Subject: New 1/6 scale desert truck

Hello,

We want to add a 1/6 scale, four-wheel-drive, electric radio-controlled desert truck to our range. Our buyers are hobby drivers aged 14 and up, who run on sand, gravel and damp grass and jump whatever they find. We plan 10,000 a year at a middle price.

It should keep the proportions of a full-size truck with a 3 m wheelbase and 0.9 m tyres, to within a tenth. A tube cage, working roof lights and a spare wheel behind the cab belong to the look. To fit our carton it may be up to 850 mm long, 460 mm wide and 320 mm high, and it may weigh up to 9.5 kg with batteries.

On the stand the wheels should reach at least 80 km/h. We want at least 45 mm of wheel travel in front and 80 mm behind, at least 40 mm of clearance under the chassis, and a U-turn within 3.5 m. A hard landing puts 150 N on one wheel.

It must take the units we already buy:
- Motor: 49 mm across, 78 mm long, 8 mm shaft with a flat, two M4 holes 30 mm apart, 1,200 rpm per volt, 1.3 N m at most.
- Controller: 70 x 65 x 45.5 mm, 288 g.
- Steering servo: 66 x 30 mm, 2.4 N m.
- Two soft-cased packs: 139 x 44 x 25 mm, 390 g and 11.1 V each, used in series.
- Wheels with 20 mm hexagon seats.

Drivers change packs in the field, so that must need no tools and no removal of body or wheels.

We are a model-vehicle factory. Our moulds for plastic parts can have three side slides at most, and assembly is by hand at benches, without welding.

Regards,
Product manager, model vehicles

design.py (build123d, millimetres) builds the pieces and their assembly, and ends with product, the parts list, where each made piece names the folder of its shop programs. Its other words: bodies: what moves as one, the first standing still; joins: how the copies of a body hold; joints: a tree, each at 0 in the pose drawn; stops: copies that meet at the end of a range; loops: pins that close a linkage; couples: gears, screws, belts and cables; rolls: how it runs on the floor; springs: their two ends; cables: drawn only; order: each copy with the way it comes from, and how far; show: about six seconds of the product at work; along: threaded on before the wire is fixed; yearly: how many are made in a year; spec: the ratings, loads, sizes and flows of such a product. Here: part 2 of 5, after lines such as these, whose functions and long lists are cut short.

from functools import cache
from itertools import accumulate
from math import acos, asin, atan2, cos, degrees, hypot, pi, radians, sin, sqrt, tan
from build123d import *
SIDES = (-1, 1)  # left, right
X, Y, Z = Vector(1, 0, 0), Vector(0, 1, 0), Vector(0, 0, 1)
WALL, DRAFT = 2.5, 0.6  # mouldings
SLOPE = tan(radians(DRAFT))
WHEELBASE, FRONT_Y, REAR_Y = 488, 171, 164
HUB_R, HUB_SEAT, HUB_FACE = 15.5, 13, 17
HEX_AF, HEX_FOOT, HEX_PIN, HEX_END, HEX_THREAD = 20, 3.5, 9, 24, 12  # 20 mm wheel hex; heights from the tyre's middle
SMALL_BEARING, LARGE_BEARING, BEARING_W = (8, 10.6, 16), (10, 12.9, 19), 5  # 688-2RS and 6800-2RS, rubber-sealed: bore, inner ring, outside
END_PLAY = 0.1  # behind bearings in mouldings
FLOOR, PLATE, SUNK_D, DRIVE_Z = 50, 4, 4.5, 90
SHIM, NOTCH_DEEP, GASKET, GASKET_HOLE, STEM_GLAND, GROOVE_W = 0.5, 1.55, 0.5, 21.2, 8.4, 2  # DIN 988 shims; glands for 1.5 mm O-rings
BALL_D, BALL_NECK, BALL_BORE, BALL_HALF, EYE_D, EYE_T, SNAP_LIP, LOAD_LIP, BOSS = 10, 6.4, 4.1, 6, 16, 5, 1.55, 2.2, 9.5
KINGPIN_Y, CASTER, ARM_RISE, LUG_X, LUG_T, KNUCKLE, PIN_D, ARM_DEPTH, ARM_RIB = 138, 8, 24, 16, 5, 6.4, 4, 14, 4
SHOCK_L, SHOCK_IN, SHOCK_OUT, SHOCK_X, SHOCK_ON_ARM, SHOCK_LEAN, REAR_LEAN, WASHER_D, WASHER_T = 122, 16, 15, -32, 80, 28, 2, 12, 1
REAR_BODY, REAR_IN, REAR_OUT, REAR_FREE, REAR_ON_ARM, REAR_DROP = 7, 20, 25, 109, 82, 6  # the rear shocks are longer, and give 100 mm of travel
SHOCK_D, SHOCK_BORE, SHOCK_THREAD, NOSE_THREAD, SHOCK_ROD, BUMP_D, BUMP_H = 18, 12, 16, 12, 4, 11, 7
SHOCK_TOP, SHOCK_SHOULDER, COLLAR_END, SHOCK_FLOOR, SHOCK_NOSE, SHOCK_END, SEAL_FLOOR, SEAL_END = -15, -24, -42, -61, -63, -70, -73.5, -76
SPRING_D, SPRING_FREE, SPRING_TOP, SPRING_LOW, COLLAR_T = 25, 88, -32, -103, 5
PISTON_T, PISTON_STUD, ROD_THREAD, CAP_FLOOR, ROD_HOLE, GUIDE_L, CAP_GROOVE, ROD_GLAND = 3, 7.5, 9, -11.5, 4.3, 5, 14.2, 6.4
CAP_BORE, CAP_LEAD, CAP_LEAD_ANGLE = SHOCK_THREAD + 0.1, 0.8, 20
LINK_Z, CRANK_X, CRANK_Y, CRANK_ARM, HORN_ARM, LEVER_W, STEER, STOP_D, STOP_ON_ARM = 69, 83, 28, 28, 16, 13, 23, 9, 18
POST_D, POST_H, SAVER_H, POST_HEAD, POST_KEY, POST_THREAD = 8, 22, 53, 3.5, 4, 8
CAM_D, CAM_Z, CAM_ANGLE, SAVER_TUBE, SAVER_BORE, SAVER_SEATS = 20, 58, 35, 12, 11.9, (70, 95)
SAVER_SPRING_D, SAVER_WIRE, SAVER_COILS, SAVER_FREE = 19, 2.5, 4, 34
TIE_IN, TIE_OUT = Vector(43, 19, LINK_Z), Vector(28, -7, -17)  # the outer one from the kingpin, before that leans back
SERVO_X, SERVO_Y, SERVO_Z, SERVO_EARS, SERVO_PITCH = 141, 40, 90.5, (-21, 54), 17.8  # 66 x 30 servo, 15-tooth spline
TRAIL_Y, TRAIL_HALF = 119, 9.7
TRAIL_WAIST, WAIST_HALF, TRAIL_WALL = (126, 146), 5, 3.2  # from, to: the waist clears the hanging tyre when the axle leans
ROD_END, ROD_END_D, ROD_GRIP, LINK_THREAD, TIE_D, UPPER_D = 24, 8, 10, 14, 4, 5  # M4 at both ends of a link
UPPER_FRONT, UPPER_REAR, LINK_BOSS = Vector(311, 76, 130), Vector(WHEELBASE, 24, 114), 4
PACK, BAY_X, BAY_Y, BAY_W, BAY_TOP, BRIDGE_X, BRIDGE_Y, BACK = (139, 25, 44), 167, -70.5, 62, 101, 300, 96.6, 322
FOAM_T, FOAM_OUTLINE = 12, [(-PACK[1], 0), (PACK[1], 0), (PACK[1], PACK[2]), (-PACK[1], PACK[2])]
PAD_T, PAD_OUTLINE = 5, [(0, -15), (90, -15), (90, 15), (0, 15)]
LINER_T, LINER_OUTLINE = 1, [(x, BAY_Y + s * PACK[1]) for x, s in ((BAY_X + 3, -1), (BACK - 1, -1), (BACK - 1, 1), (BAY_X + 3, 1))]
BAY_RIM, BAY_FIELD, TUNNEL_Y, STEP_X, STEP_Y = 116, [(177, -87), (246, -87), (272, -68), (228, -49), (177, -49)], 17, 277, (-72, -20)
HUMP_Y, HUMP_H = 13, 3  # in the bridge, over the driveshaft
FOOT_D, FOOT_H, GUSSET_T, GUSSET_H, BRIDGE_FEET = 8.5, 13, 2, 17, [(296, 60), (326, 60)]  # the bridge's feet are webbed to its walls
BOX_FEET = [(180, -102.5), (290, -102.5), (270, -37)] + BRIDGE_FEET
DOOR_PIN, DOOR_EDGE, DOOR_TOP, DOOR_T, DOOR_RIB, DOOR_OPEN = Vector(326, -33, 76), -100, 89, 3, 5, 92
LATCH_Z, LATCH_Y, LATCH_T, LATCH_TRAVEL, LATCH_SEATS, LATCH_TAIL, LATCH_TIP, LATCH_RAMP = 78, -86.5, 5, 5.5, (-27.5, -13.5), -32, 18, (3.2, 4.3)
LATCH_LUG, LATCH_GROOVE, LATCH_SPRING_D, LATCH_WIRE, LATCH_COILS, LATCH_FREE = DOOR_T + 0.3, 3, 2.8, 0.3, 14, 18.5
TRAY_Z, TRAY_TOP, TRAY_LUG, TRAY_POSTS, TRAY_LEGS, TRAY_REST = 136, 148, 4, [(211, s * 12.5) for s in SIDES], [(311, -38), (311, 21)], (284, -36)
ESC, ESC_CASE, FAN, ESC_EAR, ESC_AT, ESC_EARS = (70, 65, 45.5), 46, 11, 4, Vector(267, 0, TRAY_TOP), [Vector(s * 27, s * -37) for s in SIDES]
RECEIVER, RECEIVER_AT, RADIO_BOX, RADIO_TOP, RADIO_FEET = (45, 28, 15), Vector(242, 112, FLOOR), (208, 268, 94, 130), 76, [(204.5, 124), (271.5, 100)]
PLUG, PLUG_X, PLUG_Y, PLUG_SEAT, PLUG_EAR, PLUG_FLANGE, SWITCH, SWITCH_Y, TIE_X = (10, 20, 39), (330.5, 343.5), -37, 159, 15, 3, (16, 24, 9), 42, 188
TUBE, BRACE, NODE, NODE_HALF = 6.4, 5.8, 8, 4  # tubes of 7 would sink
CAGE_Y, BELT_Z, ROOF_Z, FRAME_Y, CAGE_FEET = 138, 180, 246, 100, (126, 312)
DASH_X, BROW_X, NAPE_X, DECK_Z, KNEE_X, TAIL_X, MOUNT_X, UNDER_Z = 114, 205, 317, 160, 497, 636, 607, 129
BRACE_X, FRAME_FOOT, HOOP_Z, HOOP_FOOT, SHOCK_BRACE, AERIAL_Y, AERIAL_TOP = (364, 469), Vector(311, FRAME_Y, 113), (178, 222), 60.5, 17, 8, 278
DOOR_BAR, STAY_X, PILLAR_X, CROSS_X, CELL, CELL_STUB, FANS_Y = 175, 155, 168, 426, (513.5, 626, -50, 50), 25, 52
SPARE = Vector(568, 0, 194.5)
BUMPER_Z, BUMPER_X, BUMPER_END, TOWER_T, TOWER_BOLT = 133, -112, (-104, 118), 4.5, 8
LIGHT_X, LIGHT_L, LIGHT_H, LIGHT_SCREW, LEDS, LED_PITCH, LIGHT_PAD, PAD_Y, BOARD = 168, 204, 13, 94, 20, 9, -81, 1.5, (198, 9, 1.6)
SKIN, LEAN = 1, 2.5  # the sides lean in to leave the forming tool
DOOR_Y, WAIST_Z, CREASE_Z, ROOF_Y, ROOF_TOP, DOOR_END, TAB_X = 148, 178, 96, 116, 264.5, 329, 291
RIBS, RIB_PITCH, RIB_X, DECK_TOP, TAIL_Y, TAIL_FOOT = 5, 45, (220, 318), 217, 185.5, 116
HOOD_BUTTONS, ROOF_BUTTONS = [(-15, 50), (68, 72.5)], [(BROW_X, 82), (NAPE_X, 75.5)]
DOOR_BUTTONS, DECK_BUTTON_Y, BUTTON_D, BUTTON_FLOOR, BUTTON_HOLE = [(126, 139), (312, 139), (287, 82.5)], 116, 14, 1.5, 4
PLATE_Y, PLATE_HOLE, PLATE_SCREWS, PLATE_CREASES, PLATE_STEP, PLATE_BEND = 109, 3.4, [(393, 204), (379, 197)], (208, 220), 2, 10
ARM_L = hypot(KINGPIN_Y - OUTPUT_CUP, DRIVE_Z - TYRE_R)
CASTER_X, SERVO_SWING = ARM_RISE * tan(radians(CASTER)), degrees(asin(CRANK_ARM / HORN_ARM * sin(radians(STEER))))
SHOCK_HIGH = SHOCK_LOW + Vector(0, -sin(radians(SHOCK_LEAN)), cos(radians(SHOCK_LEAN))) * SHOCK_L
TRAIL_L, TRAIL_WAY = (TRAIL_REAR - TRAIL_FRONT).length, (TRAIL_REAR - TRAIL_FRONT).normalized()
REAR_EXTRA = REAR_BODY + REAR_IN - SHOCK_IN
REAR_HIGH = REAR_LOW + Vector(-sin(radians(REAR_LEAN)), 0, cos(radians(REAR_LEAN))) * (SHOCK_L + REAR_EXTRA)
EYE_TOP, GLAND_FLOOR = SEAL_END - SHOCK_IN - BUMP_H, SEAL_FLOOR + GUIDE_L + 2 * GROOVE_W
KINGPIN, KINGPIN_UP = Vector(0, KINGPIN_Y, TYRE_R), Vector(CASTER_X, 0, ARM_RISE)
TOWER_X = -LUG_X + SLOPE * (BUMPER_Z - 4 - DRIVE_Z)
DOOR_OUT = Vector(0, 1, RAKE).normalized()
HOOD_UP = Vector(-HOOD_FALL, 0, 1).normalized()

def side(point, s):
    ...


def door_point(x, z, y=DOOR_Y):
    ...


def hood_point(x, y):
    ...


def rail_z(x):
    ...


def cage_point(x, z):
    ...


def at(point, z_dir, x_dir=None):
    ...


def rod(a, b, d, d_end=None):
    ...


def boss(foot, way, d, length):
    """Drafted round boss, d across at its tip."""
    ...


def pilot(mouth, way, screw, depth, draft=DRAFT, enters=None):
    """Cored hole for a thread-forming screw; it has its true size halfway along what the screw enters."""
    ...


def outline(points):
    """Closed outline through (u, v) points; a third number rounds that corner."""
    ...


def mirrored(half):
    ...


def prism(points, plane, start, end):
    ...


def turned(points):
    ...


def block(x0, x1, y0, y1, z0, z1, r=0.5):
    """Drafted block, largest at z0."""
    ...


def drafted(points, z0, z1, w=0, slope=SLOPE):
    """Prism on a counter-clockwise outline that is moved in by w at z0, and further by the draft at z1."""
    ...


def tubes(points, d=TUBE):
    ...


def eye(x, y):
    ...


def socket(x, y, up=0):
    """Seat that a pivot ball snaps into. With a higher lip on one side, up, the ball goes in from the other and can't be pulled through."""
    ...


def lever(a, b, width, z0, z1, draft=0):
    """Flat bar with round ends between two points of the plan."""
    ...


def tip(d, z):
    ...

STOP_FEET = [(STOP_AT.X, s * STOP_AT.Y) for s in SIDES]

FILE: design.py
def arm_ends(neck, width, x):
    """Knuckles and eye of a wishbone; y runs from the hinge pin to the ball, which stands at x to give the caster."""
    out = LUG_X + KNUCKLE
    knuckles = [rod((s * LUG_X, 0, 0), (s * out, 0, 0), 10) for s in SIDES] + [block(*sorted((s * (LUG_X + 1.4), s * out)), 0, 10.8, 0, b * neck / 2) for s in SIDES for b in SIDES]
    return [*knuckles, eye(x, ARM_L), Pos(x, 0) * prism(mirrored([(width / 2, ARM_L - 13), (width / 2, ARM_L)]), Plane.XY, -EYE_T / 2, EYE_T / 2)]

def make_upper_arm():
    out, end = LUG_X + KNUCKLE, ARM_L - 12
    with BuildPart() as arm:
        with BuildSketch():
            add(outline([(out, 8), (out, 12), (CASTER_X + 5.5, end), (CASTER_X - 5.5, end), (-out, 12), (-out, 8)]))
        extrude(amount=4.5, both=True, taper=1)
        add([prism([(19.2, 11, 2), (CASTER_X + 3, end - 2.5, 2), (CASTER_X - 3, end - 2.5, 2), (-19.2, 11, 2)], Plane.XY, s * 1.5, s * 5) for s in SIDES], mode=Mode.SUBTRACT)
        add(arm_ends(4.4, 11, CASTER_X))
        add([socket(CASTER_X, ARM_L), rod((-30, 0, 0), (30, 0, 0), PIN_D + 0.2)], mode=Mode.SUBTRACT)
    return arm.part


def make_lower_arm(s):
    """Deep and ribbed against twist, because the shock stands ahead of it."""
    out, end, shock, seat, front = LUG_X + KNUCKLE, ARM_L - 9, SHOCK_ON_ARM, SHOCK_X + BALL_HALF + WASHER_T, SHOCK_X + SPRING_D / 2 + 1.5
    plan = [(out, 7), (out, 26), (12, shock - 4), (7 - CASTER_X, end), (-7 - CASTER_X, end), (front, shock + 7), (front, 48), (-out, 26), (-out, 7)]
    zigzag = [(-11, 9.7), (18.8, 34), (front + 1.8, 58), (9.9, shock - 2), (front + 3.3, shock + 7)]
    profile = [(8, 6.5), (8, -6), (32, -ARM_DEPTH), (shock, -ARM_DEPTH), (end - 1, -2.5), (end, -2.5), (end, 2.5), (shock + 8, 6), (shock - 20, 8), (20, 8)]
    with BuildPart() as arm:
        add([drafted(plan, 0, b * ARM_DEPTH) for b in SIDES])
        add([drafted(plan, b * 1.5, b * ARM_DEPTH, ARM_RIB, -SLOPE) for b in SIDES], mode=Mode.SUBTRACT)
        add([lever(*ends, 3, 0, b * ARM_DEPTH, DRAFT) for ends in zip(zigzag, zigzag[1:]) for b in SIDES])
        add(prism([(y, s * z) for y, z in profile], Plane.YZ, -30, 30), mode=Mode.INTERSECT)
        add([*arm_ends(11, 14, -CASTER_X), rod((seat, shock, 0), (9, shock, 0), BOSS), rod((seat, shock, 0), (front + ARM_RIB, shock, 0), WASHER_D)])
        add([rod((a * 17.4, 10.2, b * 1.5), (a * 17.4, 10.2, b * 8), 3, 3.2) for a in SIDES for b in SIDES], mode=Mode.SUBTRACT)  # cores the corners
        add([socket(-CASTER_X, ARM_L, s), rod((-30, 0, 0), (30, 0, 0), PIN_D + 0.2), pilot((seat, shock, 0), X, 4, 38, enters=27)], mode=Mode.SUBTRACT)
    return arm.part


def make_spindle(s):
    end, seat, foot = FRONT_Y + HEX_FOOT - KINGPIN_Y, KINGPIN_UP.length - BALL_HALF, TIE_OUT + Z * BALL_HALF
    with BuildPart() as spindle:
        add(Rot(-90, 0, 0) * turned([(0, -5), (12.2, -5), (12.3, 0), (12, 10), (10.5, 15), (10.2, end), (0, end)]))
        add(rod((0, 0, -seat), (0, 0, seat), BOSS))
        add(rod(foot, foot + Z * 10, BOSS))
        with BuildSketch(Plane.XY.offset(foot.Z + 3.7)):
            Polygon((4, -5), (4, 6), (foot.X, foot.Y + 3.5), (foot.X, foot.Y - 3), align=None)
        extrude(amount=5.5, dir=Z)  # steering arm
        add(Rot(-90, 0, 0) * turned([(0, -6), (9.4, -6), (9.1, 9.9), (8, 10), (8, 15), (7, 15), (6.8, end - BEARING_W - END_PLAY), (8, end - BEARING_W - END_PLAY), (8, end), (0, end)]), mode=Mode.SUBTRACT)
        add([pilot((0, 0, b * seat), Z * -b, 4, 10) for b in SIDES] + [pilot(foot, Z, 4, 8.6)], mode=Mode.SUBTRACT)
    return spindle.part if s > 0 else mirror(spindle.part, Plane.XZ)


def make_servo_link():
    length = SERVO_X - CRANK_X
    with BuildPart() as link:
        add([eye(0, 0), eye(length, 0)])
        with Locations((length / 2, 0)):
            Box(length, 6.5, EYE_T)
        add([socket(0, 0), socket(length, 0)], mode=Mode.SUBTRACT)
    return link.part


def make_rod_end(tapped=True):
    """Screws along its rod to set the toe of a front wheel, or the pinion angle of the rear axle."""
    with BuildPart() as end:
        add([eye(0, 0), Rot(0, 90, 0) * turned([(0, 6), (2.3, 6), (ROD_END_D / 2, 13), (ROD_END_D / 2, ROD_END), (0, ROD_END)])])
        add([socket(0, 0), rod((ROD_END, 0, 0), (ROD_END - ROD_GRIP - 5, 0, 0), 3.3, 2.9)], mode=Mode.SUBTRACT)
        if tapped:
            add([rod((ROD_END, 0, 0), (ROD_END - ROD_GRIP - depth, 0, 0), d) for d, depth in ((4, 2), (3.3, 4))], mode=Mode.SUBTRACT)
    return end.part


def make_link_rod(length, d):
    end = [(0, 0), *tip(4, 0)[::-1], *[(r, LINK_THREAD) for r in (2, d / 2) if d > 4]]
    return turned(end + [(r, length - z) for r, z in end[::-1]])


def make_trailing_arm():
    shock, end = REAR_ON_ARM, TRAIL_L
    edge = [(9, 7.8), (shock - 22, TRAIL_HALF), (shock + 22, TRAIL_HALF), *[(x, WAIST_HALF) for x in TRAIL_WAIST], (end - 20, 7.8), (end - 9, 7.8)]
    pockets = [(10, 4.2), (shock - 22.5, 6.4)], [(shock + 22.5, 6.4), *[(x, WAIST_HALF - TRAIL_WALL) for x in TRAIL_WAIST], (end - 20, 4.3), (end - 10, 4.2)]
    belly = [(9, -2.6), (30, -9), (shock - 12, -20), (shock + 14, -20), (end - 30, -9), (end - 9, -2.6)]
    back = [(end - 9, 2.6), (end - 24, 5), (shock + 26, 7.5), (shock + 17, 5), (24, 5), (9, 2.6)]
    with BuildPart() as arm:
        add([drafted([(x, -y) for x, y in edge] + edge[::-1], 0, s * 22) for s in SIDES])
        add(prism(belly + back, Plane.XZ, -12, 12), mode=Mode.INTERSECT)
        add([eye(0, 0), eye(end, 0)] + [prism([(x, -7.6), (x + 10, -7.6), (x + 10, 7.6), (x, 7.6)], Plane.XY, -EYE_T / 2, EYE_T / 2) for x in (0, end - 10)])
        for s in SIDES:
            add(block(shock - 20, shock + 20, -BALL_HALF - 0.25, BALL_HALF + 0.25, s * 22, 0, 3), mode=Mode.SUBTRACT)  # slot for the shock
            with BuildSketch(Plane.XY.offset(s * 1.5)):
                add([outline([(x, -y, 1) for x, y in half] + [(x, y, 1) for x, y in half[::-1]]) for half in pockets])
            extrude(amount=s * 20, taper=-DRAFT, mode=Mode.SUBTRACT)
        add([socket(0, 0, 1), socket(end, 0, 1), rod((shock, -12, -REAR_DROP), (shock, 12, -REAR_DROP), 4.2)], mode=Mode.SUBTRACT)
    return arm.part


def make_shock_tower():
    """x is the truck's y, y its z; z runs rearward from the face on the gearbox."""
    y, z, seat = SHOCK_HIGH.Y, SHOCK_HIGH.Z, SHOCK_X + BALL_HALF + WASHER_T - TOWER_X
    with BuildPart() as tower:
        add(prism(mirrored([(15, BUMPER_Z - 7, 3), (y + 4, z - 2, 2), (y + 1, z + 4, 2), (12, z + 8, 4), (5, BELT_Z + 5, 3)]), Plane.XY, -TOWER_T, 0))
        add([boss((s * y, z, 0), -Z, WASHER_D, -seat) for s in SIDES])
        add([prism([(s * 4, BUMPER_Z + 10, 2), (s * 11, BUMPER_Z + 10, 2), (s * 27, z - 4, 2), (s * 4, z - 4, 2)], Plane.XY, -TOWER_T, 0) for s in SIDES], mode=Mode.SUBTRACT)
        add([lever((s * y, z), end, 3.6, -TOWER_T, seat + 1, DRAFT) for s in SIDES for end in ((0, z), (s * 22, BUMPER_Z + 9))])  # ribs
        add([rod((s * y, z, 0), (s * y, z, seat), 4.1, 4.3) for s in SIDES], mode=Mode.SUBTRACT)
        with Locations(*[(s * TOWER_BOLT, BUMPER_Z) for s in SIDES]):
            Hole(2.15)
        with Locations((0, BELT_Z)):
            Hole(1.7)
    return tower.part


# A shock hangs along -z from the centre of its upper ball; the balls' axes are y. The air under its cap makes room for the shaft.
# The silicone oil isn't drawn

def make_shock_body(longer=0):
    r, thread, nose = SHOCK_D / 2, SHOCK_THREAD / 2, NOSE_THREAD / 2
    floor, step, end, gland = [z - longer for z in (SHOCK_FLOOR, SHOCK_NOSE, SHOCK_END, GLAND_FLOOR)]
    with BuildPart() as body:
        add(turned([(0, SHOCK_TOP), (thread - 0.6, SHOCK_TOP), (thread, SHOCK_TOP - 0.6), (thread, SHOCK_SHOULDER), (r, SHOCK_SHOULDER), (r, step), (nose, step), (nose, end + 0.6), (nose - 0.6, end), (0, end)]))
        add([rod((0, 0, SHOCK_TOP), (0, 0, floor), SHOCK_BORE), rod((0, 0, end), (0, 0, floor), ROD_HOLE)], mode=Mode.SUBTRACT)
        add([Pos(0, 0, SHOCK_SHOULDER) * make_sleeve(CAP_GROOVE, SHOCK_D, GROOVE_W), rod((0, 0, end), (0, 0, gland), ROD_GLAND)], mode=Mode.SUBTRACT)  # for the O-rings
    return body.part


def make_seal_cap(tapped=True):
    """Holds the guide and the two O-rings in the open gland."""
    with BuildPart() as cap:
        with BuildSketch(Plane.XY.offset(SHOCK_NOSE)):
            RegularPolygon(8.5, 8, major_radius=False, rotation=22.5)
        extrude(amount=SEAL_END - SHOCK_NOSE, taper=DRAFT)
        add([rod((0, 0, SHOCK_NOSE), (0, 0, z), d) for z, d in ((SHOCK_NOSE - 2, NOSE_THREAD + 0.1), (SEAL_END, SHOCK_ROD + 0.5))], mode=Mode.SUBTRACT)
        add(rod((0, 0, SHOCK_NOSE - 2), (0, 0, SEAL_FLOOR), NOSE_THREAD - 1, NOSE_THREAD - 1.2), mode=Mode.SUBTRACT)
        if tapped:
            add(rod((0, 0, SHOCK_NOSE), (0, 0, SHOCK_END - 1.5), NOSE_THREAD), mode=Mode.SUBTRACT)
    return cap.part


def make_shaft_guide():
    """The seal cap clamps its flange against the body."""
    bore, spigot, flange = SHOCK_ROD / 2 + 0.05, ROD_GLAND / 2 - 0.05, SHOCK_END - SEAL_FLOOR
    return turned([(bore, 0), (5.25, 0), (5.2, flange), (spigot, flange), (spigot, GUIDE_L), (bore, GUIDE_L)])


def make_bump_rubber():
    return turned([(SHOCK_ROD / 2, 0), (BUMP_D / 2, 0), (BUMP_D / 2, 2, 2), (BUMP_D / 2 - 1, BUMP_H, 1), (SHOCK_ROD / 2, BUMP_H)])

def make_spring_collar(bore=SHOCK_D):
    """Screws along the body to set the ride height."""
    with BuildPart() as collar:
        add([rod((0, 0, 0), (0, 0, COLLAR_T), SPRING_D + 2, SPRING_D + 1.8), rod((0, 0, 0), (0, 0, -2), SPRING_D - 4.2)])
        with PolarLocations(SPRING_D / 2 + 2, 12, 15):
            add(rod((0, 0, 0), (0, 0, COLLAR_T), 3.6, 3.8), mode=Mode.SUBTRACT)  # grip
        Hole(bore / 2)
    return collar.part


def make_shock_cap(bore=SHOCK_THREAD):
    with BuildPart() as cap:
        add(turned([(0, -8.5), (10, -9), (10.5, SHOCK_SHOULDER), (0, SHOCK_SHOULDER)]))
        add(Rot(90, 0, 0) * eye(0, 0).fuse(prism(mirrored([(6, 0), (6, -10)]), Plane.XY, -EYE_T / 2, EYE_T / 2)))
        add([Rot(90, 0, 0) * socket(0, 0), rod((0, 0, SHOCK_SHOULDER), (0, 0, SHOCK_TOP + 1.5), bore), rod((0, 0, SHOCK_SHOULDER), (0, 0, CAP_FLOOR), SHOCK_THREAD - 1, SHOCK_THREAD - 1.3)], mode=Mode.SUBTRACT)
        add(rod((0, 0, SHOCK_SHOULDER), (0, 0, SHOCK_SHOULDER + GROOVE_W), CAP_BORE), mode=Mode.SUBTRACT)  # smooth, for the O-ring
        add(rod((0, 0, SHOCK_SHOULDER), (0, 0, SHOCK_SHOULDER + CAP_LEAD), CAP_BORE + 2 * CAP_LEAD * tan(radians(CAP_LEAD_ANGLE)), CAP_BORE), mode=Mode.SUBTRACT)  # the O-ring's lead-in
    return cap.part


def make_shock_eye(tapped=True):
    top, low = EYE_TOP + SHOCK_L, SPRING_LOW + SHOCK_L
    with BuildPart() as end:
        add(turned([(0, 11), (3.2, 11), (4.5, low - 3), (SPRING_D / 2 + 1, low - 2.5), (SPRING_D / 2 + 1, low), (10.3, low), (10.1, low + 2), (5.6, low + 2), (5.5, top), (0, top)]))
        add(Rot(90, 0, 0) * eye(0, 0).fuse(prism(mirrored([(4.5, 0), (4, 14)]), Plane.XY, -EYE_T / 2, EYE_T / 2)))
        add([Rot(90, 0, 0) * socket(0, 0), rod((0, 0, top), (0, 0, low - 5), 3.3, 2.9)], mode=Mode.SUBTRACT)
        if tapped:
            add([rod((0, 0, top), (0, 0, top - ROD_THREAD - 1.2), SHOCK_ROD), rod((0, 0, top), (0, 0, top - ROD_THREAD - 3), 3.3)], mode=Mode.SUBTRACT)
    return end.part


def make_shock_shaft(rear=False):
    piston, end = SHOCK_FLOOR + (REAR_OUT - REAR_BODY if rear else SHOCK_OUT), EYE_TOP - ROD_THREAD - REAR_EXTRA * rear
    with BuildPart() as shaft:
        add(turned([(0, piston + PISTON_STUD), (1.2, piston + PISTON_STUD), (1.5, piston + PISTON_STUD - 0.3), (1.5, piston), (SHOCK_ROD / 2, piston), *tip(SHOCK_ROD, end), (0, end)]))
    return shaft.part


def make_piston():
    with BuildPart() as piston:
        Cylinder(SHOCK_BORE / 2 - 0.1, PISTON_T, align=(Align.CENTER, Align.CENTER, Align.MIN))
        Hole(1.55)
        with PolarLocations(4.3, 2, 90):
            Hole(0.75)  # the oil passes here
    return piston.part


def make_spring(wire, longer=0):
    return make_sleeve(SPRING_D - 2 * wire, SPRING_D, SPRING_TOP - SPRING_LOW + longer)


LINK_TOP, CRANK_LOW, CRANK_TOP, HORN_LOW = LINK_Z - BALL_HALF, FLOOR + 0.7, FLOOR + 6.5, SERVO_Z - 25


def cam_wedge():
    """What lies above the servo saver's V, whose ridge runs along y."""
    return prism([(0, CAM_Z), *[(s * CAM_D, CAM_Z + CAM_D * tan(radians(CAM_ANGLE))) for s in SIDES]], Plane.XZ, -CAM_D, CAM_D)


def make_bellcrank(driven, drilled=True):
    low = CRANK_LOW
    with BuildPart() as crank:
        add([lever((0, 0), (-CRANK_ARM, 0), LEVER_W, low, CRANK_TOP, DRAFT), boss((-CRANK_ARM, 0, CRANK_TOP), Z, 7.5, LINK_TOP + 0.2 - CRANK_TOP)])
        add(pilot((-CRANK_ARM, 0, LINK_TOP + 0.2), -Z, 4, LINK_TOP + 0.2 - low), mode=Mode.SUBTRACT)
        if driven:
            add(boss((0, 0, low), Z, CAM_D, HORN_LOW - 1 - low))
            bore = (SAVER_BORE,) if drilled else (SAVER_BORE - 0.6, SAVER_BORE - 0.3)
            add([cam_wedge(), rod((0, 0, low), (0, 0, HORN_LOW), *bore), rod((0, 0, low), (0, 0, low + 1), SAVER_TUBE + 4.2)], mode=Mode.SUBTRACT)
        else:
            add([boss((0, 0, low), Z, LEVER_W + 1, FLOOR + POST_H - 0.2 - low), rod((0, 0, FLOOR + 0.1), (0, 0, low), 12)])
            add([rod((0, 0, FLOOR + POST_H / 2), (0, 0, z), POST_D + 0.14, POST_D + 0.38) for z in (FLOOR, FLOOR + POST_H)], mode=Mode.SUBTRACT)
    return crank.part


def make_saver_arm():
    """The spring holds its V in the bellcrank's. A blow on a wheel lifts it out, and spares the servo's gears."""
    with BuildPart() as arm:
        add(boss((0, 0, SAVER_SEATS[0]), -Z, CAM_D, SAVER_SEATS[0] - CAM_Z) & cam_wedge())
        add([lever((0, 0), (0, CRANK_ARM), LEVER_W, SAVER_SEATS[0], HORN_LOW, -DRAFT), boss((0, CRANK_ARM, SAVER_SEATS[0]), Z, BOSS, 4.5)])
        add([rod((0, 0, SAVER_SEATS[0]), (0, 0, CAM_Z), SAVER_TUBE + 0.2, SAVER_TUBE + 0.45), pilot((0, CRANK_ARM, HORN_LOW), Z, 4, 9)], mode=Mode.SUBTRACT)
    return arm.part


def make_saver_tube():
    r, low, top = SAVER_TUBE / 2, FLOOR + 0.1, FLOOR + SAVER_H - 0.2
    with BuildPart() as tube:
        add(turned([(0, low), (r + 2, low), (r + 2, CRANK_LOW + 1), (r, CRANK_LOW + 1), (r, top - 0.6), (r - 0.6, top), (0, top)]))
        add(rod((0, 0, low), (0, 0, top), POST_D + 0.1), mode=Mode.SUBTRACT)
    return tube.part


def make_saver_spring():
    return make_sleeve(SAVER_SPRING_D - 2 * SAVER_WIRE, SAVER_SPRING_D, SAVER_SEATS[1] - SAVER_SEATS[0])


def make_steering_stop():
    """The bellcranks' arms meet its ends at full lock."""
    with BuildPart() as stop:
        add([rod((*p, FLOOR), (*p, FLOOR + 12), STOP_D, STOP_D - 0.25) for p in STOP_FEET] + [lever(*STOP_FEET, 4, FLOOR, FLOOR + 9, DRAFT)])
        add([pilot((*p, FLOOR), Z, 4, 12) for p in STOP_FEET], mode=Mode.SUBTRACT)
    return stop.part


def make_steering_post(high=POST_H, finished=True):
    with BuildPart() as post:
        add(turned([(0, high + POST_HEAD), (6, high + POST_HEAD, 0.6), (6, high, 0.3), (POST_D / 2, high), *tip(POST_D, 0), (0, 0)]))
        if finished:
            with BuildSketch(Plane.XY.offset(high + POST_HEAD)):
                RegularPolygon(POST_KEY / 2, 6, major_radius=False)
            extrude(amount=-POST_KEY / 2 - 0.5, mode=Mode.SUBTRACT)
            add(turned([(0, 0), (2, 0), (2, POST_THREAD), (1.65, POST_THREAD), (1.65, POST_THREAD + 2), (0, POST_THREAD + 3)]), mode=Mode.SUBTRACT)
    return post.part


def make_steering_link():
    pivot, low = CRANK_X - CRANK_ARM, CRANK_TOP + 0.2
    with BuildPart() as link:
        add(lever((TIE_IN.X, -TIE_IN.Y), (TIE_IN.X, TIE_IN.Y), 8, low, LINK_TOP - 1))
        for s in SIDES:
            add([lever((TIE_IN.X, s * TIE_IN.Y), (pivot, s * CRANK_Y), 7.5, low, LINK_TOP - 1), rod((pivot, s * CRANK_Y, low), (pivot, s * CRANK_Y, LINK_TOP), 13)])
            add(rod((TIE_IN.X, s * TIE_IN.Y, LINK_TOP - 10), (TIE_IN.X, s * TIE_IN.Y, LINK_TOP), BOSS))
            add([pilot((TIE_IN.X, s * TIE_IN.Y, LINK_TOP), -Z, 4, 8.6), rod((pivot, s * CRANK_Y, low), (pivot, s * CRANK_Y, LINK_TOP), 7.85)], mode=Mode.SUBTRACT)
    return link.part


def spline(play):
    return [((3.5 + play + 0.5 * (k % 2)) * cos(k * pi / 15), (3.5 + play + 0.5 * (k % 2)) * sin(k * pi / 15)) for k in range(30)]


def make_servo_horn():
    low = HORN_LOW
    with BuildPart() as horn:
        add([lever((0, 0), (0, HORN_ARM), LEVER_W, low, low + 5, DRAFT), boss((0, 0, low), Z, LEVER_W + 1, 7), boss((0, HORN_ARM, low), Z, BOSS, 9)])
        add([prism(spline(0.04), Plane.XY, low + 2, low + 7), rod((0, 0, low), (0, 0, low + 2), 4.3), pilot((0, HORN_ARM, low), Z, 4, 9)], mode=Mode.SUBTRACT)
    return horn.part


def make_servo_post():
    high = SERVO_Z - 4 - FLOOR
    with BuildPart() as post:
        add([boss((0, s * SERVO_PITCH / 2, 0), Z, 8.2, high) for s in SIDES] + [block(-1.6, 1.6, -8, 8, 0, high - 1)])
        add([pilot((0, s * SERVO_PITCH / 2, z), way, 4, high / 2 - 1, enters=9) for s in SIDES for z, way in ((0, Z), (high, -Z))], mode=Mode.SUBTRACT)
    return post.part


# ---- Battery box

BRIDGE_TOP, DOOR_IN = UPPER_FRONT.Z - BALL_HALF - LINK_BOSS, BACK + 0.2
LATCH = at((DOOR_IN + DOOR_T, LATCH_Y, LATCH_Z), X, -Y)


def box_body(w):
    inner = BAY_Y + BAY_W / 2
    blocks = [(BAY_X, BACK, BAY_Y - BAY_W / 2, inner, BAY_TOP), (BAY_X, BACK, -BRIDGE_Y, inner, BAY_RIM), (STEP_X, BACK, *STEP_Y, BRIDGE_TOP), (BRIDGE_X, BACK, -BRIDGE_Y, BRIDGE_Y, BRIDGE_TOP),
              (BRIDGE_X, BACK, -HUMP_Y, HUMP_Y, BRIDGE_TOP + HUMP_H)]
    return Part() + [block(x0 + w, x1 - w, y0 + w, y1 - w, FLOOR, top - w) for x0, x1, y0, y1, top in blocks] - drafted(BAY_FIELD, BAY_TOP - w, BRIDGE_TOP, -w, -4 * SLOPE)


def doorway():
    return block(BACK - 5, BACK + 0.5, BAY_Y - BAY_W / 2 + WALL + 0.1, BAY_Y + BAY_W / 2 - WALL - 0.1, FLOOR, BAY_TOP - WALL)


def shaft_tunnel():
    """The driveshaft swings sideways in it as the axle leans, and rises into the hump as the bump rubbers give."""
    return Part() + [block(BRIDGE_X - 2, BACK + 2, -y, y, FLOOR, top - WALL - 1) for y, top in ((TUNNEL_Y, BRIDGE_TOP), (HUMP_Y - WALL - 1, BRIDGE_TOP + HUMP_H))]


def bridge_feet():
    """A lug with round ends runs through both walls of the bridge; two gussets tie each end to its wall."""
    (front, y), (rear, _) = BRIDGE_FEET
    r, low, high = FOOT_D / 2, FLOOR + FOOT_H, FLOOR + FOOT_H + GUSSET_H
    slopes = [(front - FOOT_D, FLOOR), (rear + FOOT_D, FLOOR), (rear + FOOT_D, low), (rear + r - 1, low), (BACK - 1, high), (BRIDGE_X + 1, high), (front - r + 1, low), (front - FOOT_D, low)]
    with BuildPart() as feet:
        add(lever(*BRIDGE_FEET, FOOT_D + 2 * SLOPE * FOOT_H, FLOOR, high, DRAFT))
        add(prism(slopes, Plane.XZ, -y - FOOT_D, FOOT_D - y), mode=Mode.INTERSECT)
        add(block(front - FOOT_D, rear + FOOT_D, y - r + GUSSET_T, y + r - GUSSET_T, high, low), mode=Mode.SUBTRACT)
    return feet.part


def make_battery_box():
    """Open underneath, where the chassis closes it; its bridge carries the upper links, the rear frames and the controller's tray. The sunken field in its top holds the packs down."""
    edge, bolt, foot = DOOR_EDGE - 1, DOOR_IN + DOOR_T + LATCH_T + 0.4, FRAME_FOOT - Y * NODE_HALF
    lug = [(BACK - 2, DOOR_PIN.Y - 4.5), (DOOR_PIN.X + 4.5, DOOR_PIN.Y - 4.5, 4), (DOOR_PIN.X + 4.5, DOOR_PIN.Y + 4.5, 4), (BACK - 2, DOOR_PIN.Y + 4.5)]
    with BuildPart() as box:
        add(box_body(0))
        add([boss((*p, FLOOR), Z, FOOT_D, FOOT_H) for p in BOX_FEET if p not in BRIDGE_FEET] + [bridge_feet()])
        add([block(*room, LATCH_Z - 7, LATCH_Z + 7) for room in ((BACK - 5, BACK - 1, edge - 7, edge + 1), (BACK - 5, bolt + WALL, edge - 7, edge - 4.5), (bolt, bolt + WALL, edge - 7, edge))])  # keeper
        add([prism(lug, Plane.XY, DOOR_PIN.Z + s * LUG_X, DOOR_PIN.Z + s * (LUG_X + KNUCKLE)) for s in SIDES])
        add(box_body(WALL), mode=Mode.SUBTRACT)
        add([boss((*p, BRIDGE_TOP - 1), -Z, 7.5, 12) for p in TRAY_LEGS] + [boss((*TRAY_REST, BRIDGE_TOP), Z, 6, TRAY_Z - BRIDGE_TOP), lever((234, -44.5), (STEP_X + 1, -63.5), 2, BAY_RIM, BAY_RIM + 3, DRAFT)])
        add([Pos(*TRAY_REST, BRIDGE_TOP) * Rot(0, 0, turn) * (prism([(0, 0), (reach, 0), (reach, 1), (0, 8)], Plane.XZ, -1, 1) & block(-2, 30, -0.9, 0.9, 0, 9)) for turn, reach in ((-50, 26), (25, 16), (-95, 14))])
        add([pilot((*p, BRIDGE_TOP), -Z, 3, 11) for p in TRAY_LEGS], mode=Mode.SUBTRACT)
        for s in SIDES:
            add(Pos(side(HOOP_SEAT, s) - Z * BRACE / 2) * turned([(BRACE / 2 + 0.2, 0), (4.8, 0), (4.7, 2), (BRACE / 2 + 0.3, 2)]))  # seat of the fan panel's leg
            add([*[boss((UPPER_FRONT.X, s * UPPER_FRONT.Y, BRIDGE_TOP - 1), Z * b, BOSS, LINK_BOSS + 1) for b in SIDES], block(foot.X - 4.5, foot.X + 4.5, *sorted((s * 82, s * (BRIDGE_Y - 2))), BRIDGE_TOP - 1, foot.Z - 4.5)])
            add([pilot(side(UPPER_FRONT, s) - Z * BALL_HALF, -Z, 4, 8.6), pilot(side(foot, s), Y * -s, 4, 13)], mode=Mode.SUBTRACT)
        add([doorway(), shaft_tunnel(), rod(DOOR_PIN - Z * 25, DOOR_PIN + Z * 25, PIN_D + 0.15)] + [pilot((*p, FLOOR), Z, 4, 11) for p in BOX_FEET], mode=Mode.SUBTRACT)
    return box.part


def tray_leg(x, y, w):
    long = 11 if y < 0 else 6.5
    return block(x - 6.5 + w, x + 6.5 - w, y - long + w, y + long - w, TRAY_Z + TRAY_LUG * (w > 0), BRIDGE_TOP + w, 6 - w)


def tray_deck(w):
    top = TRAY_TOP - w
    return [block(ESC_AT.X - 31 + w, ESC_AT.X + 35 - w, w - 30, 30 - w, TRAY_Z, top, 4 - w), block(282 + w, 304 - w, w - 48, -20, TRAY_Z, top, 9 - w)]


def make_controller_tray():
    """Braces the gear cover to the battery box, and carries the controller and the batteries' sockets."""
    (_, left), (x, right), (front, rear), ears = *TRAY_LEGS, (PLUG_X[0] - 7.5, PLUG_X[1] + 7.5), [ESC_AT + p for p in ESC_EARS]
    lugs = [(x, PLUG_Y + s * PLUG_EAR) for x in PLUG_X for s in SIDES]
    with BuildPart() as tray:
        add(tray_deck(0))
        for p in TRAY_POSTS:
            add([boss((*p, TRAY_Z), Z, 10, TRAY_LUG), block(p[0], 240, p[1] - 4, p[1] + 4, TRAY_Z, TRAY_Z + WALL), *[block(p[0] + 4, 240, p[1] + b * 3.2 - 1, p[1] + b * 3.2 + 1, TRAY_Z, TRAY_TOP - 3) for b in SIDES]])
        add([lever(*TRAY_POSTS, 3, TRAY_Z, TRAY_Z + TRAY_LUG - 0.5, DRAFT), block(298, front + 1, left - 12, right + 8, TRAY_Z, TRAY_Z + 3, 5), *[tray_leg(*p, 0) for p in TRAY_LEGS]])
        add([block(front, rear, PLUG_Y - 12.7, PLUG_Y + 12.7, TRAY_Z, PLUG_SEAT, 3), *[boss((*p, TRAY_Z), Z, 7.5, PLUG_SEAT - TRAY_Z) for p in lugs]])
        add([block(front - 2.5, rear + 2.5, PLUG_Y + y - 0.9, PLUG_Y + y + 0.9, TRAY_Z, PLUG_SEAT - 1) for y in (-8, -4, 0, 4, 8)])  # ribs
        add([prism([(303, TRAY_Z), (front + 1, TRAY_Z), (front + 1, PLUG_SEAT - 4), (303, TRAY_TOP - 3)], Plane.XZ, 0, 60) & block(290, rear, y - 1.2, y + 1.2, TRAY_Z, PLUG_SEAT) for y in (left - 10, left + 10.5)])
        add([*tray_deck(WALL), *[tray_leg(*p, WALL) for p in TRAY_LEGS]], mode=Mode.SUBTRACT)
        add([boss((ears[0].X, ears[0].Y, TRAY_Z), Z, 8, TRAY_TOP - TRAY_Z), block(ears[0].X - 1.2, ears[0].X + 1.2, 28, ears[0].Y, TRAY_Z, TRAY_TOP - 1), boss(ears[1] - Z, -Z, 7, TRAY_TOP - TRAY_Z - 1)])
        add([block(x - PLUG[0] / 2 - 0.4, x + PLUG[0] / 2 + 0.4, PLUG_Y - PLUG[1] / 2 - 0.4, PLUG_Y + PLUG[1] / 2 + 0.4, PLUG_SEAT, TRAY_Z, 2) for x in PLUG_X], mode=Mode.SUBTRACT)
        add([pilot(p, -Z, 3, 10, enters=8) for p in ears] + [pilot((*p, z), way, 3, 10.5) for p in lugs for z, way in ((PLUG_SEAT, -Z), (TRAY_Z, Z))], mode=Mode.SUBTRACT)
        add([rod((*p, TRAY_Z + TRAY_LUG), (*p, BRIDGE_TOP), 3.5, 3.2) for p in TRAY_POSTS + TRAY_LEGS], mode=Mode.SUBTRACT)
    return tray.part


def radio_body(w):
    x0, x1, y0, y1 = RADIO_BOX
    return block(x0 + w, x1 - w, y0 + w, y1 - w, FLOOR, RADIO_TOP - w, 4 - w)


def radio_notches():
    """The leads enter at the front, and the aerial leaves at the back."""
    x0, x1, y0, _ = RADIO_BOX
    return [block(x0 - 1, x0 + 4, y0 + 5, y0 + 21, FLOOR, FLOOR + 7), block(x1 - 4, x1 + 1, y0 + 22, y0 + 26, FLOOR, FLOOR + 6)]


def make_receiver_box():
    x0, x1, y0, y1 = RADIO_BOX
    ribs = [(x0 + 5, y1 - 5), ((x0 + x1) / 2 - 12, y0 + 5), ((x0 + x1) / 2, y1 - 5), (x1 - 18, y0 + 5), (x1 - 5, y1 - 5)]
    with BuildPart() as box:
        add([radio_body(0), *[boss((*p, FLOOR), Z, 8.5, 13) for p in RADIO_FEET]])
        add([lever(a, b, 1.4, RADIO_TOP, RADIO_TOP + 1.2) for a, b in zip(ribs, ribs[1:])])
        add([radio_body(2), *radio_notches(), *[pilot((*p, FLOOR), Z, 4, 11) for p in RADIO_FEET]], mode=Mode.SUBTRACT)
    return box.part


def make_battery_door():
    """It swings sideways, under the upper link; the packs' leads pass over it."""
    face = DOOR_IN + DOOR_T
    with BuildPart() as door:
        add(prism([(DOOR_EDGE, FLOOR + 0.5, 2), (DOOR_PIN.Y - 8.5, FLOOR + 0.5, 2), (DOOR_PIN.Y - 8.5, DOOR_TOP), (DOOR_EDGE, DOOR_TOP, 2)], Plane.YZ, DOOR_IN, face))
        add([at((DOOR_IN, BAY_Y, LATCH_Z - dz), -X, Y) * block(-24, 22, -1, 1, 0, DOOR_RIB) for dz in (8, 20)])  # ribs press the packs into the foam
        add(LATCH * prism([(LATCH_SEATS[0] + x, y) for x, y in ((-2, -1.3), (0, -1.3), (0, 1.3), (-2, 1.3))], Plane.XY, 0, 2.7))  # the latch spring's seat
        with BuildSketch(Plane.XY.offset(DOOR_PIN.Z)):
            with Locations((DOOR_PIN.X, DOOR_PIN.Y)):
                Circle(DOOR_PIN.X - DOOR_IN)
                with Locations((3.5, 2.3)):
                    Rectangle(7, 3)  # heel, which stops it open
            Polygon((DOOR_IN, DOOR_PIN.Y - 10), (face, DOOR_PIN.Y - 10), (face, DOOR_PIN.Y), (DOOR_IN, DOOR_PIN.Y), align=None)
        extrude(amount=LUG_X - 0.2, both=True)
        add(rod(DOOR_PIN - Z * 20, DOOR_PIN + Z * 20, PIN_D + 0.2), mode=Mode.SUBTRACT)
        with BuildSketch(Plane.YZ.offset(DOOR_IN)):
            with Locations((LATCH_Y + LATCH_TRAVEL / 2, LATCH_Z)):
                SlotOverall(16.1 + LATCH_TRAVEL, 7.3)
        extrude(amount=DOOR_T, mode=Mode.SUBTRACT)
    return door.part

def make_latch():
    """x points to the keeper; z runs rearward from the door's outer face. Its screw seats on the lug and leaves it free to slide; the long tail keeps it from cocking."""
    lug, (run, rise) = LATCH_LUG, LATCH_RAMP
    with BuildPart() as latch:
        add([block(LATCH_TAIL, LATCH_TIP, -6, 6, 0, LATCH_T), lever((-4.5, 0), (4.5, 0), 7, -lug, 0), block(-11.5, -6.5, -5.5, 5.5, LATCH_T, 11, 2)])
        add(prism([(LATCH_TIP - run, 0), (LATCH_TIP, 0), (LATCH_TIP, rise)], Plane.XZ, -7, 7), mode=Mode.SUBTRACT)  # lead-in
        add(prism([(LATCH_SEATS[0] - 2.3, -1.6), (LATCH_SEATS[1], -1.6), (LATCH_SEATS[1], 1.6), (LATCH_SEATS[0] - 2.3, 1.6)], Plane.XY, 0, LATCH_GROOVE), mode=Mode.SUBTRACT)  # takes the spring
        add([pilot((0, 0, -lug), Z, 4, lug + LATCH_T)] + [rod((s * 5.2, 0, -lug), (s * 5.2, 0, 3), 2.6, 2.4) for s in SIDES], mode=Mode.SUBTRACT)
    return latch.part


def make_latch_spring():
    return make_sleeve(LATCH_SPRING_D - 2 * LATCH_WIRE, LATCH_SPRING_D, LATCH_SEATS[1] - LATCH_SEATS[0])


def make_pack_liner():  # keeps the packs' soft cases off the metal
    with BuildPart() as liner:
        add(prism(LINER_OUTLINE, Plane.XY, 0, LINER_T))
    return liner.part


def make_pack_foam():
    with BuildPart() as foam:
        add(prism(FOAM_OUTLINE, Plane.XY, 0, FOAM_T))
    return foam.part


def make_pack_pad():  # leaves the packs room to vary and to swell
    return prism(PAD_OUTLINE, Plane.XY, 0, PAD_T)


# ---- Cage

def handed(part, s):
    return part if s > 0 else mirror(part, Plane.XZ)


def node(point):
    return rod(point - Y * NODE_HALF, point + Y * NODE_HALF, NODE)


def node_hole(point):
    return rod(point - Y * 5, point + Y * 5, 3.3)


def button_post(seat, out, length):
    return rod(seat - out * length, seat, 6.2 + 0.14 * length, 6.2)


def door_seats():
    return [door_point(x, z) - DOOR_OUT * (SKIN * (2 if k == 1 else 1)) + Y * (z < CREASE_Z) for k, (x, z) in enumerate(DOOR_BUTTONS)]


CAGE_NODES = [cage_point(DASH_X, BELT_Z), cage_point(BROW_X, ROOF_Z), cage_point(NAPE_X, ROOF_Z)]
STAY, STAY_T = Vector(STAY_X, CAGE_Y, BELT_Z - 1), 4  # socket for the stay from the dash


def make_cage_side(s):
    front, rear = CAGE_FEET
    p, sill, (x, z) = cage_point, FLOOR + 23.5, DOOR_BUTTONS[2]
    with BuildPart() as cage:
        add(tubes([p(front, FLOOR + 12), p(front, 145), p(DASH_X, BELT_Z), p(195, ROOF_Z), p(NAPE_X, ROOF_Z), p(rear, BELT_Z), p(rear, FLOOR + 12)]))
        add([rod(p(*a), p(*b), BRACE) for a, b in (((DASH_X + 1.7, DOOR_BAR), (rear, DOOR_BAR)), ((front, sill), (rear, sill)))])
        add([rod(p(*a), p(*b), BRACE - 0.2) for a, b in (((PILLAR_X, DOOR_BAR), (x + 11, sill)), ((front, 100), (STAY_X, DOOR_BAR - 4)))])
        add(tubes([p(PILLAR_X, DOOR_BAR), Vector(PILLAR_X, CAGE_Y, BELT_Z + 6), p(PILLAR_X + 4, BELT_Z + 13), p(198, ROOF_Z)], BRACE - 0.4))  # the window's pillar bends down into a collar
        add(tubes([p(x, sill), p(x - 6, BELT_Z + 1), p(x - 6, ROOF_Z)], BRACE - 0.4))
        add([rod(p(PILLAR_X, DOOR_BAR + 3.5), p(PILLAR_X, BELT_Z), NODE), rod(STAY - Z * 14, STAY, NODE + 0.6)])
        add([node(n) for n in CAGE_NODES] + [rod(p(x, FLOOR), p(x, FLOOR + 13), 9) for x in CAGE_FEET])
        add([button_post(seat, DOOR_OUT, seat.Y - CAGE_Y + 0.5) for seat in door_seats()])
        add([rod(CAGE_NODES[2] + Y * NODE_HALF, CAGE_NODES[2] + Y * 8, 6.2), pilot(STAY, -Z, 3, 11, enters=8)], mode=Mode.SUBTRACT)
        add([node_hole(n) for n in CAGE_NODES] + [pilot(p(x, FLOOR), Z, 4, 11) for x in CAGE_FEET] + [pilot(seat, -DOOR_OUT, 3, seat.Y - CAGE_Y + 1, LEAN, enters=8) for seat in door_seats()], mode=Mode.SUBTRACT)
    return handed(cage.part, s)


def make_cage_top():  # hood frame and roof frame in one
    ends = [n - Y * (NODE_HALF * k) for n, k in zip(CAGE_NODES, (1, 1, 3))]
    (x0, y0), (x1, y1) = HOOD_BUTTONS
    light = LIGHT_X + 4 + BOARD[2]
    with BuildPart() as cage:
        add([rod(side(e, -1), e, TUBE) for e in ends] + [rod((-8, -52, BELT_Z), (-8, 52, BELT_Z), BRACE), rod((TOWER_X, 0, BELT_Z), (-3, 0, BELT_Z), TUBE)])
        for s in SIDES:
            add([rod((DASH_X, s * y1, BELT_Z), (x1, s * y1, BELT_Z), BRACE), rod((x1, s * y1, BELT_Z), (x0, s * y0, BELT_Z), BRACE + 0.2), rod((x1, s * y1, BELT_Z), (-8, s * 8, BELT_Z), BRACE - 0.2)])
            add([rod((DASH_X, s * 48, BELT_Z), (BROW_X, s * 5, ROOF_Z), BRACE + 0.3), rod((BROW_X, s * 14, ROOF_Z), (NAPE_X, s * 62, ROOF_Z), BRACE), rod((light, s * LIGHT_SCREW, ROOF_Z), (BROW_X, s * LIGHT_SCREW, ROOF_Z), BRACE + 0.3)])
            foot = side(STAY, s)
            add([lever((DASH_X, s * (CAGE_Y - 34)), (foot.X, foot.Y), 4.4, STAY.Z, STAY.Z + STAY_T - 0.5, DRAFT), boss(foot, Z, NODE, STAY_T)])
            add(rod(foot, foot + Z * STAY_T, 3.3), mode=Mode.SUBTRACT)
            seats = [(hood_point(x, s * y) - HOOD_UP * SKIN, HOOD_UP, BELT_Z - 3) for x, y in HOOD_BUTTONS] + [(Vector(x, s * y, ROOF_TOP - SKIN), Z, ROOF_Z) for x, y in ROOF_BUTTONS]
            add([button_post(seat, up, seat.Z - foot) for seat, up, foot in seats])
            add([pilot(seat, -up, 3, seat.Z - foot - 1.5, DRAFT if up == Z else LEAN, enters=8) for seat, up, foot in seats], mode=Mode.SUBTRACT)
            add([pilot(side(e, s), Y * -s, 3, 10) for e in ends] + [pilot((light, s * LIGHT_SCREW, ROOF_Z), X, 3, 9)], mode=Mode.SUBTRACT)
        add(pilot((TOWER_X, 0, BELT_Z), X, 3, 9), mode=Mode.SUBTRACT)
    return cage.part


DECK_NODES = [Vector(x, FRAME_Y, rail_z(x)) for x in (*BRACE_X, TAIL_X)]
MOUNT_NODES = [Vector(MOUNT_X, FRAME_Y, z) for z in (DECK_Z, UNDER_Z)]
HOOP_WAY = (Vector(NAPE_X + 12, FRAME_Y, rail_z(NAPE_X + 12)) - FRAME_FOOT).normalized()
HOOP_NODES = [FRAME_FOOT + HOOP_WAY * ((z - FRAME_FOOT.Z) / HOOP_WAY.Z) for z in HOOP_Z]
HOOP_SEAT = FRAME_FOOT + HOOP_WAY * ((BRIDGE_TOP + BRACE / 2 - FRAME_FOOT.Z) / HOOP_WAY.Z) + Y * (HOOP_FOOT - FRAME_Y)


def make_rear_frame(s):
    def p(x, z):
        return Vector(x, FRAME_Y, z)

    def rail(x):
        return p(x, rail_z(x))

    shock, foot, knee, nodes = p(REAR_HIGH.X, REAR_HIGH.Z), FRAME_FOOT, p(548, UNDER_Z), [p(NAPE_X, ROOF_Z), *HOOP_NODES, *DECK_NODES, *MOUNT_NODES]
    with BuildPart() as frame:
        add(tubes([nodes[0], p(KNEE_X, DECK_Z), p(TAIL_X, DECK_Z), p(TAIL_X - 6, UNDER_Z), knee]) + [Pos(knee) * Solid.make_sphere(TUBE / 2 + 0.05)])
        add([rod(foot, rail(450), BRACE + 0.2), rod(foot, rail(NAPE_X + 12), BRACE), rod(foot, shock, BRACE - 0.2), rod(knee, MOUNT_NODES[0], BRACE), rod(knee, rail(KNEE_X), BRACE), rod((foot + rail(450) * 1.6) / 2.6, rail(KNEE_X), BRACE - 0.4)])
        add([rod(shock, rail(x), BRACE - 0.3) for x in (NAPE_X + 20, shock.X + 10, 440)])
        add([prism([(q.X, q.Z) for q in corners], Plane.XZ, -FRAME_Y - 1.25, -FRAME_Y + 1.25) for corners in ((shock, rail(440), rail(shock.X + 10)), (rail(443) + Z * 2.5, rail(KNEE_X), rail(545) + Z * 2.5))])  # gussets
        add([node(n) for n in nodes] + [boss(shock, Y, WASHER_D, TRAIL_Y - BALL_HALF - WASHER_T - FRAME_Y), boss(shock, -Y, BOSS, NODE_HALF), *[boss(foot, Y * b, BOSS + 1.5, NODE_HALF) for b in SIDES], at(shock, -Y, X) * block(-2.5, 2.5, -SHOCK_BRACE / 2, SHOCK_BRACE / 2, 0, NODE_HALF)])
        add([boss(p(*q), way, TUBE, length) for q in PLATE_SCREWS for way, length in ((Y, PLATE_Y - FRAME_Y), (-Y, NODE_HALF))])
        add([node_hole(n) for n in nodes] + [rod(q - Y * 5, q + Y * 20, 4.2) for q in (shock, foot)] + [pilot((x, PLATE_Y, z), -Y, 3, 11.6) for x, z in PLATE_SCREWS], mode=Mode.SUBTRACT)
    return handed(frame.part, s)


def make_shock_brace():
    """x runs across the truck. The rear shocks' screws draw it between the frames, so that their bending moments cancel."""
    half = FRAME_Y - NODE_HALF
    with BuildPart() as brace:
        Box(2 * half, SHOCK_BRACE, 4)
        add([rod((s * half, 0, 0), (s * (half - 14), 0, 0), BOSS) for s in SIDES])
        add([pilot((s * half, 0, 0), X * -s, 4, 12) for s in SIDES], mode=Mode.SUBTRACT)
    return brace.part


def make_hoop_brace():
    """Panel with two dummy fans between the rear frames, which keeps the cage from racking; its legs stand on the battery box. x runs across the truck, y up the frames' front tubes."""
    half, high, low = FRAME_Y - NODE_HALF, (HOOP_NODES[1] - HOOP_NODES[0]).length, (HOOP_SEAT - HOOP_NODES[0]).dot(HOOP_WAY)
    with BuildPart() as brace:
        add([rod((-half, y, 0), (half, y, 0), TUBE) for y in (0, high)] + [prism(mirrored([(half - 16, 0), (half - 16, high)]), Plane.XY, -1.1, 1.1)])
        for s in SIDES:
            add([rod((s * (half - 9), 0, 0), (s * HOOP_FOOT, low, 0), BRACE - 0.2), Pos(s * HOOP_FOOT, low) * Solid.make_sphere(BRACE / 2)])
        with Locations(*[(s * FANS_Y, high / 2) for s in SIDES]):
            Cylinder(high / 2 - 4.5, 5)
            Cylinder(high / 2 - 6.5, 5, mode=Mode.SUBTRACT)
            Cylinder(6, 4)
            with PolarLocations(10.5, 9):
                Box(13, 3, 2, rotation=(0, 0, 20))  # blades
        add([pilot((s * half, y, 0), X * -s, 3, 10) for s in SIDES for y in (0, high)], mode=Mode.SUBTRACT)
    return brace.part


def make_rear_deck():
    """X-brace, and the dummy fuel cell whose post carries the spare wheel."""
    front, middle, tail = [n - Y * NODE_HALF for n in DECK_NODES]
    seat, aerial, cross, (x0, x1, y0, y1) = SPARE.Z + HUB_SEAT, Vector(front.X, AERIAL_Y, front.Z), Vector(CROSS_X, 0, rail_z(CROSS_X)), CELL
    with BuildPart() as deck:
        add([rod(side(e, -1), e, TUBE) for e in (front, tail)] + [boss(aerial, Z, 6.6, 10)])
        for s in SIDES:
            knee = side(middle - Y * 10, s)
            add([rod(side(middle, s), side(middle - Y * 14, s), TUBE), *tubes([knee, cross * 2 - knee, side(front - Y * 10, -s)], BRACE + 0.1 * s)])
            add(tubes([cross + (knee - cross) * 0.78, Vector(KNEE_X, s * 55, DECK_Z), Vector(x0 + 7, s * (y1 - 1.5), DECK_Z)], BRACE - 0.3))
            add([rod((x1 - 4, s * 44, DECK_Z), (TAIL_X, s * 52, DECK_Z), BRACE), *[rod((x0 - 1, s * CELL_STUB, DECK_Z), (x0 - 1, s * CELL_STUB, DECK_Z + z), 5, 4.5) for z in (-23, 2)]])
        add([Solid.extrude(Plane(cross - Z * 1.7, middle - front, (middle - front).cross(Y)) * outline([(0, -22), (11, 0), (0, 22), (-11, 0)]), Z * 3.4), boss(cross, Z, 10, 6), boss(cross, -Z, 10, 5)])  # gusset and boss at the crossing
        add([block(*CELL, DECK_Z, DECK_Z + 3.5, 4), block(*CELL, DECK_Z, DECK_Z - 18.5, 4)])
        add([block(x0 + WALL, x1 - WALL, y0 + WALL, y1 - WALL, DECK_Z - 18.5, DECK_Z + 0.5, 2), rod(cross + Z * 6, cross - Z * 3, 5.6, 5.3)], mode=Mode.SUBTRACT)
        add(Pos(SPARE.X, 0) * turned([(0, DECK_Z + 1), (13, DECK_Z + 1), (9.5, seat), (5.9, seat), (5.9, seat + 3), (0, seat + 3)]))
        add([rod((SPARE.X, 0, DECK_Z), (SPARE.X, 0, seat - 3), 21, 14.5), rod((SPARE.X, 0, seat - 3), (SPARE.X, 0, seat + 3), 4.3)], mode=Mode.SUBTRACT)
        with BuildSketch(Plane.XY.offset(seat)):
            with Locations((SPARE.X, 0)):
                RegularPolygon(3.55, 6, major_radius=False)
        extrude(amount=-3, mode=Mode.SUBTRACT)  # keeps the stud's head from turning
        add([pilot(side(e, s), Y * -s, 3, 10) for e in (front, middle, tail) for s in SIDES], mode=Mode.SUBTRACT)
        add([rod(aerial + Z * 2, aerial + Z * 10, 3.3, 3.45), rod(aerial - Z * 5, aerial + Z * 2, 2)], mode=Mode.SUBTRACT)  # the aerial's tube wedges in; its wire enters from below
    return deck.part


TAIL_SEAT, MOUNT_TOE = door_point(MOUNT_X, UNDER_Z + 1, TAIL_Y) - DOOR_OUT * SKIN, Vector(MOUNT_X, 178, 114)


def make_body_mount():
    def p(y, z):
        return Vector(MOUNT_X, y, z)

    upper, lower = [n + Y * NODE_HALF for n in MOUNT_NODES]
    top, arm, outer, toe = p(DECK_BUTTON_Y, DECK_TOP - SKIN), TAIL_SEAT - DOOR_OUT * 21, 167, MOUNT_TOE
    with BuildPart() as mount:
        add([rod(top, p(DECK_BUTTON_Y, UNDER_Z), TUBE - 0.2), rod(upper, upper + Y * 12, BRACE + 0.2), rod(lower, p(155, UNDER_Z), TUBE), rod(arm, TAIL_SEAT, TUBE - 0.3)])
        add([*tubes([p(DECK_BUTTON_Y, 172), p(outer - 4, 164.5), p(outer, 153), p(outer, 121)], BRACE), rod(p(DECK_BUTTON_Y, 153), p(outer, 153), BRACE - 0.4), rod(p(DECK_BUTTON_Y, 153), toe, BRACE - 0.2)])
        add([prism([(DECK_BUTTON_Y, 196), (DECK_BUTTON_Y, 172), (DECK_BUTTON_Y + 9, 171)], Plane.YZ, MOUNT_X - 1, MOUNT_X + 1), rod(toe - X * 3, toe + X * 3, NODE)])
        add([pilot(upper, Y, 3, 9), pilot(lower, Y, 3, 9), pilot(top, -Z, 3, 10), pilot(TAIL_SEAT, -DOOR_OUT, 3, 10.5, LEAN), rod(toe - X * 3, toe + X * 3, 3.3)], mode=Mode.SUBTRACT)
    return mount.part
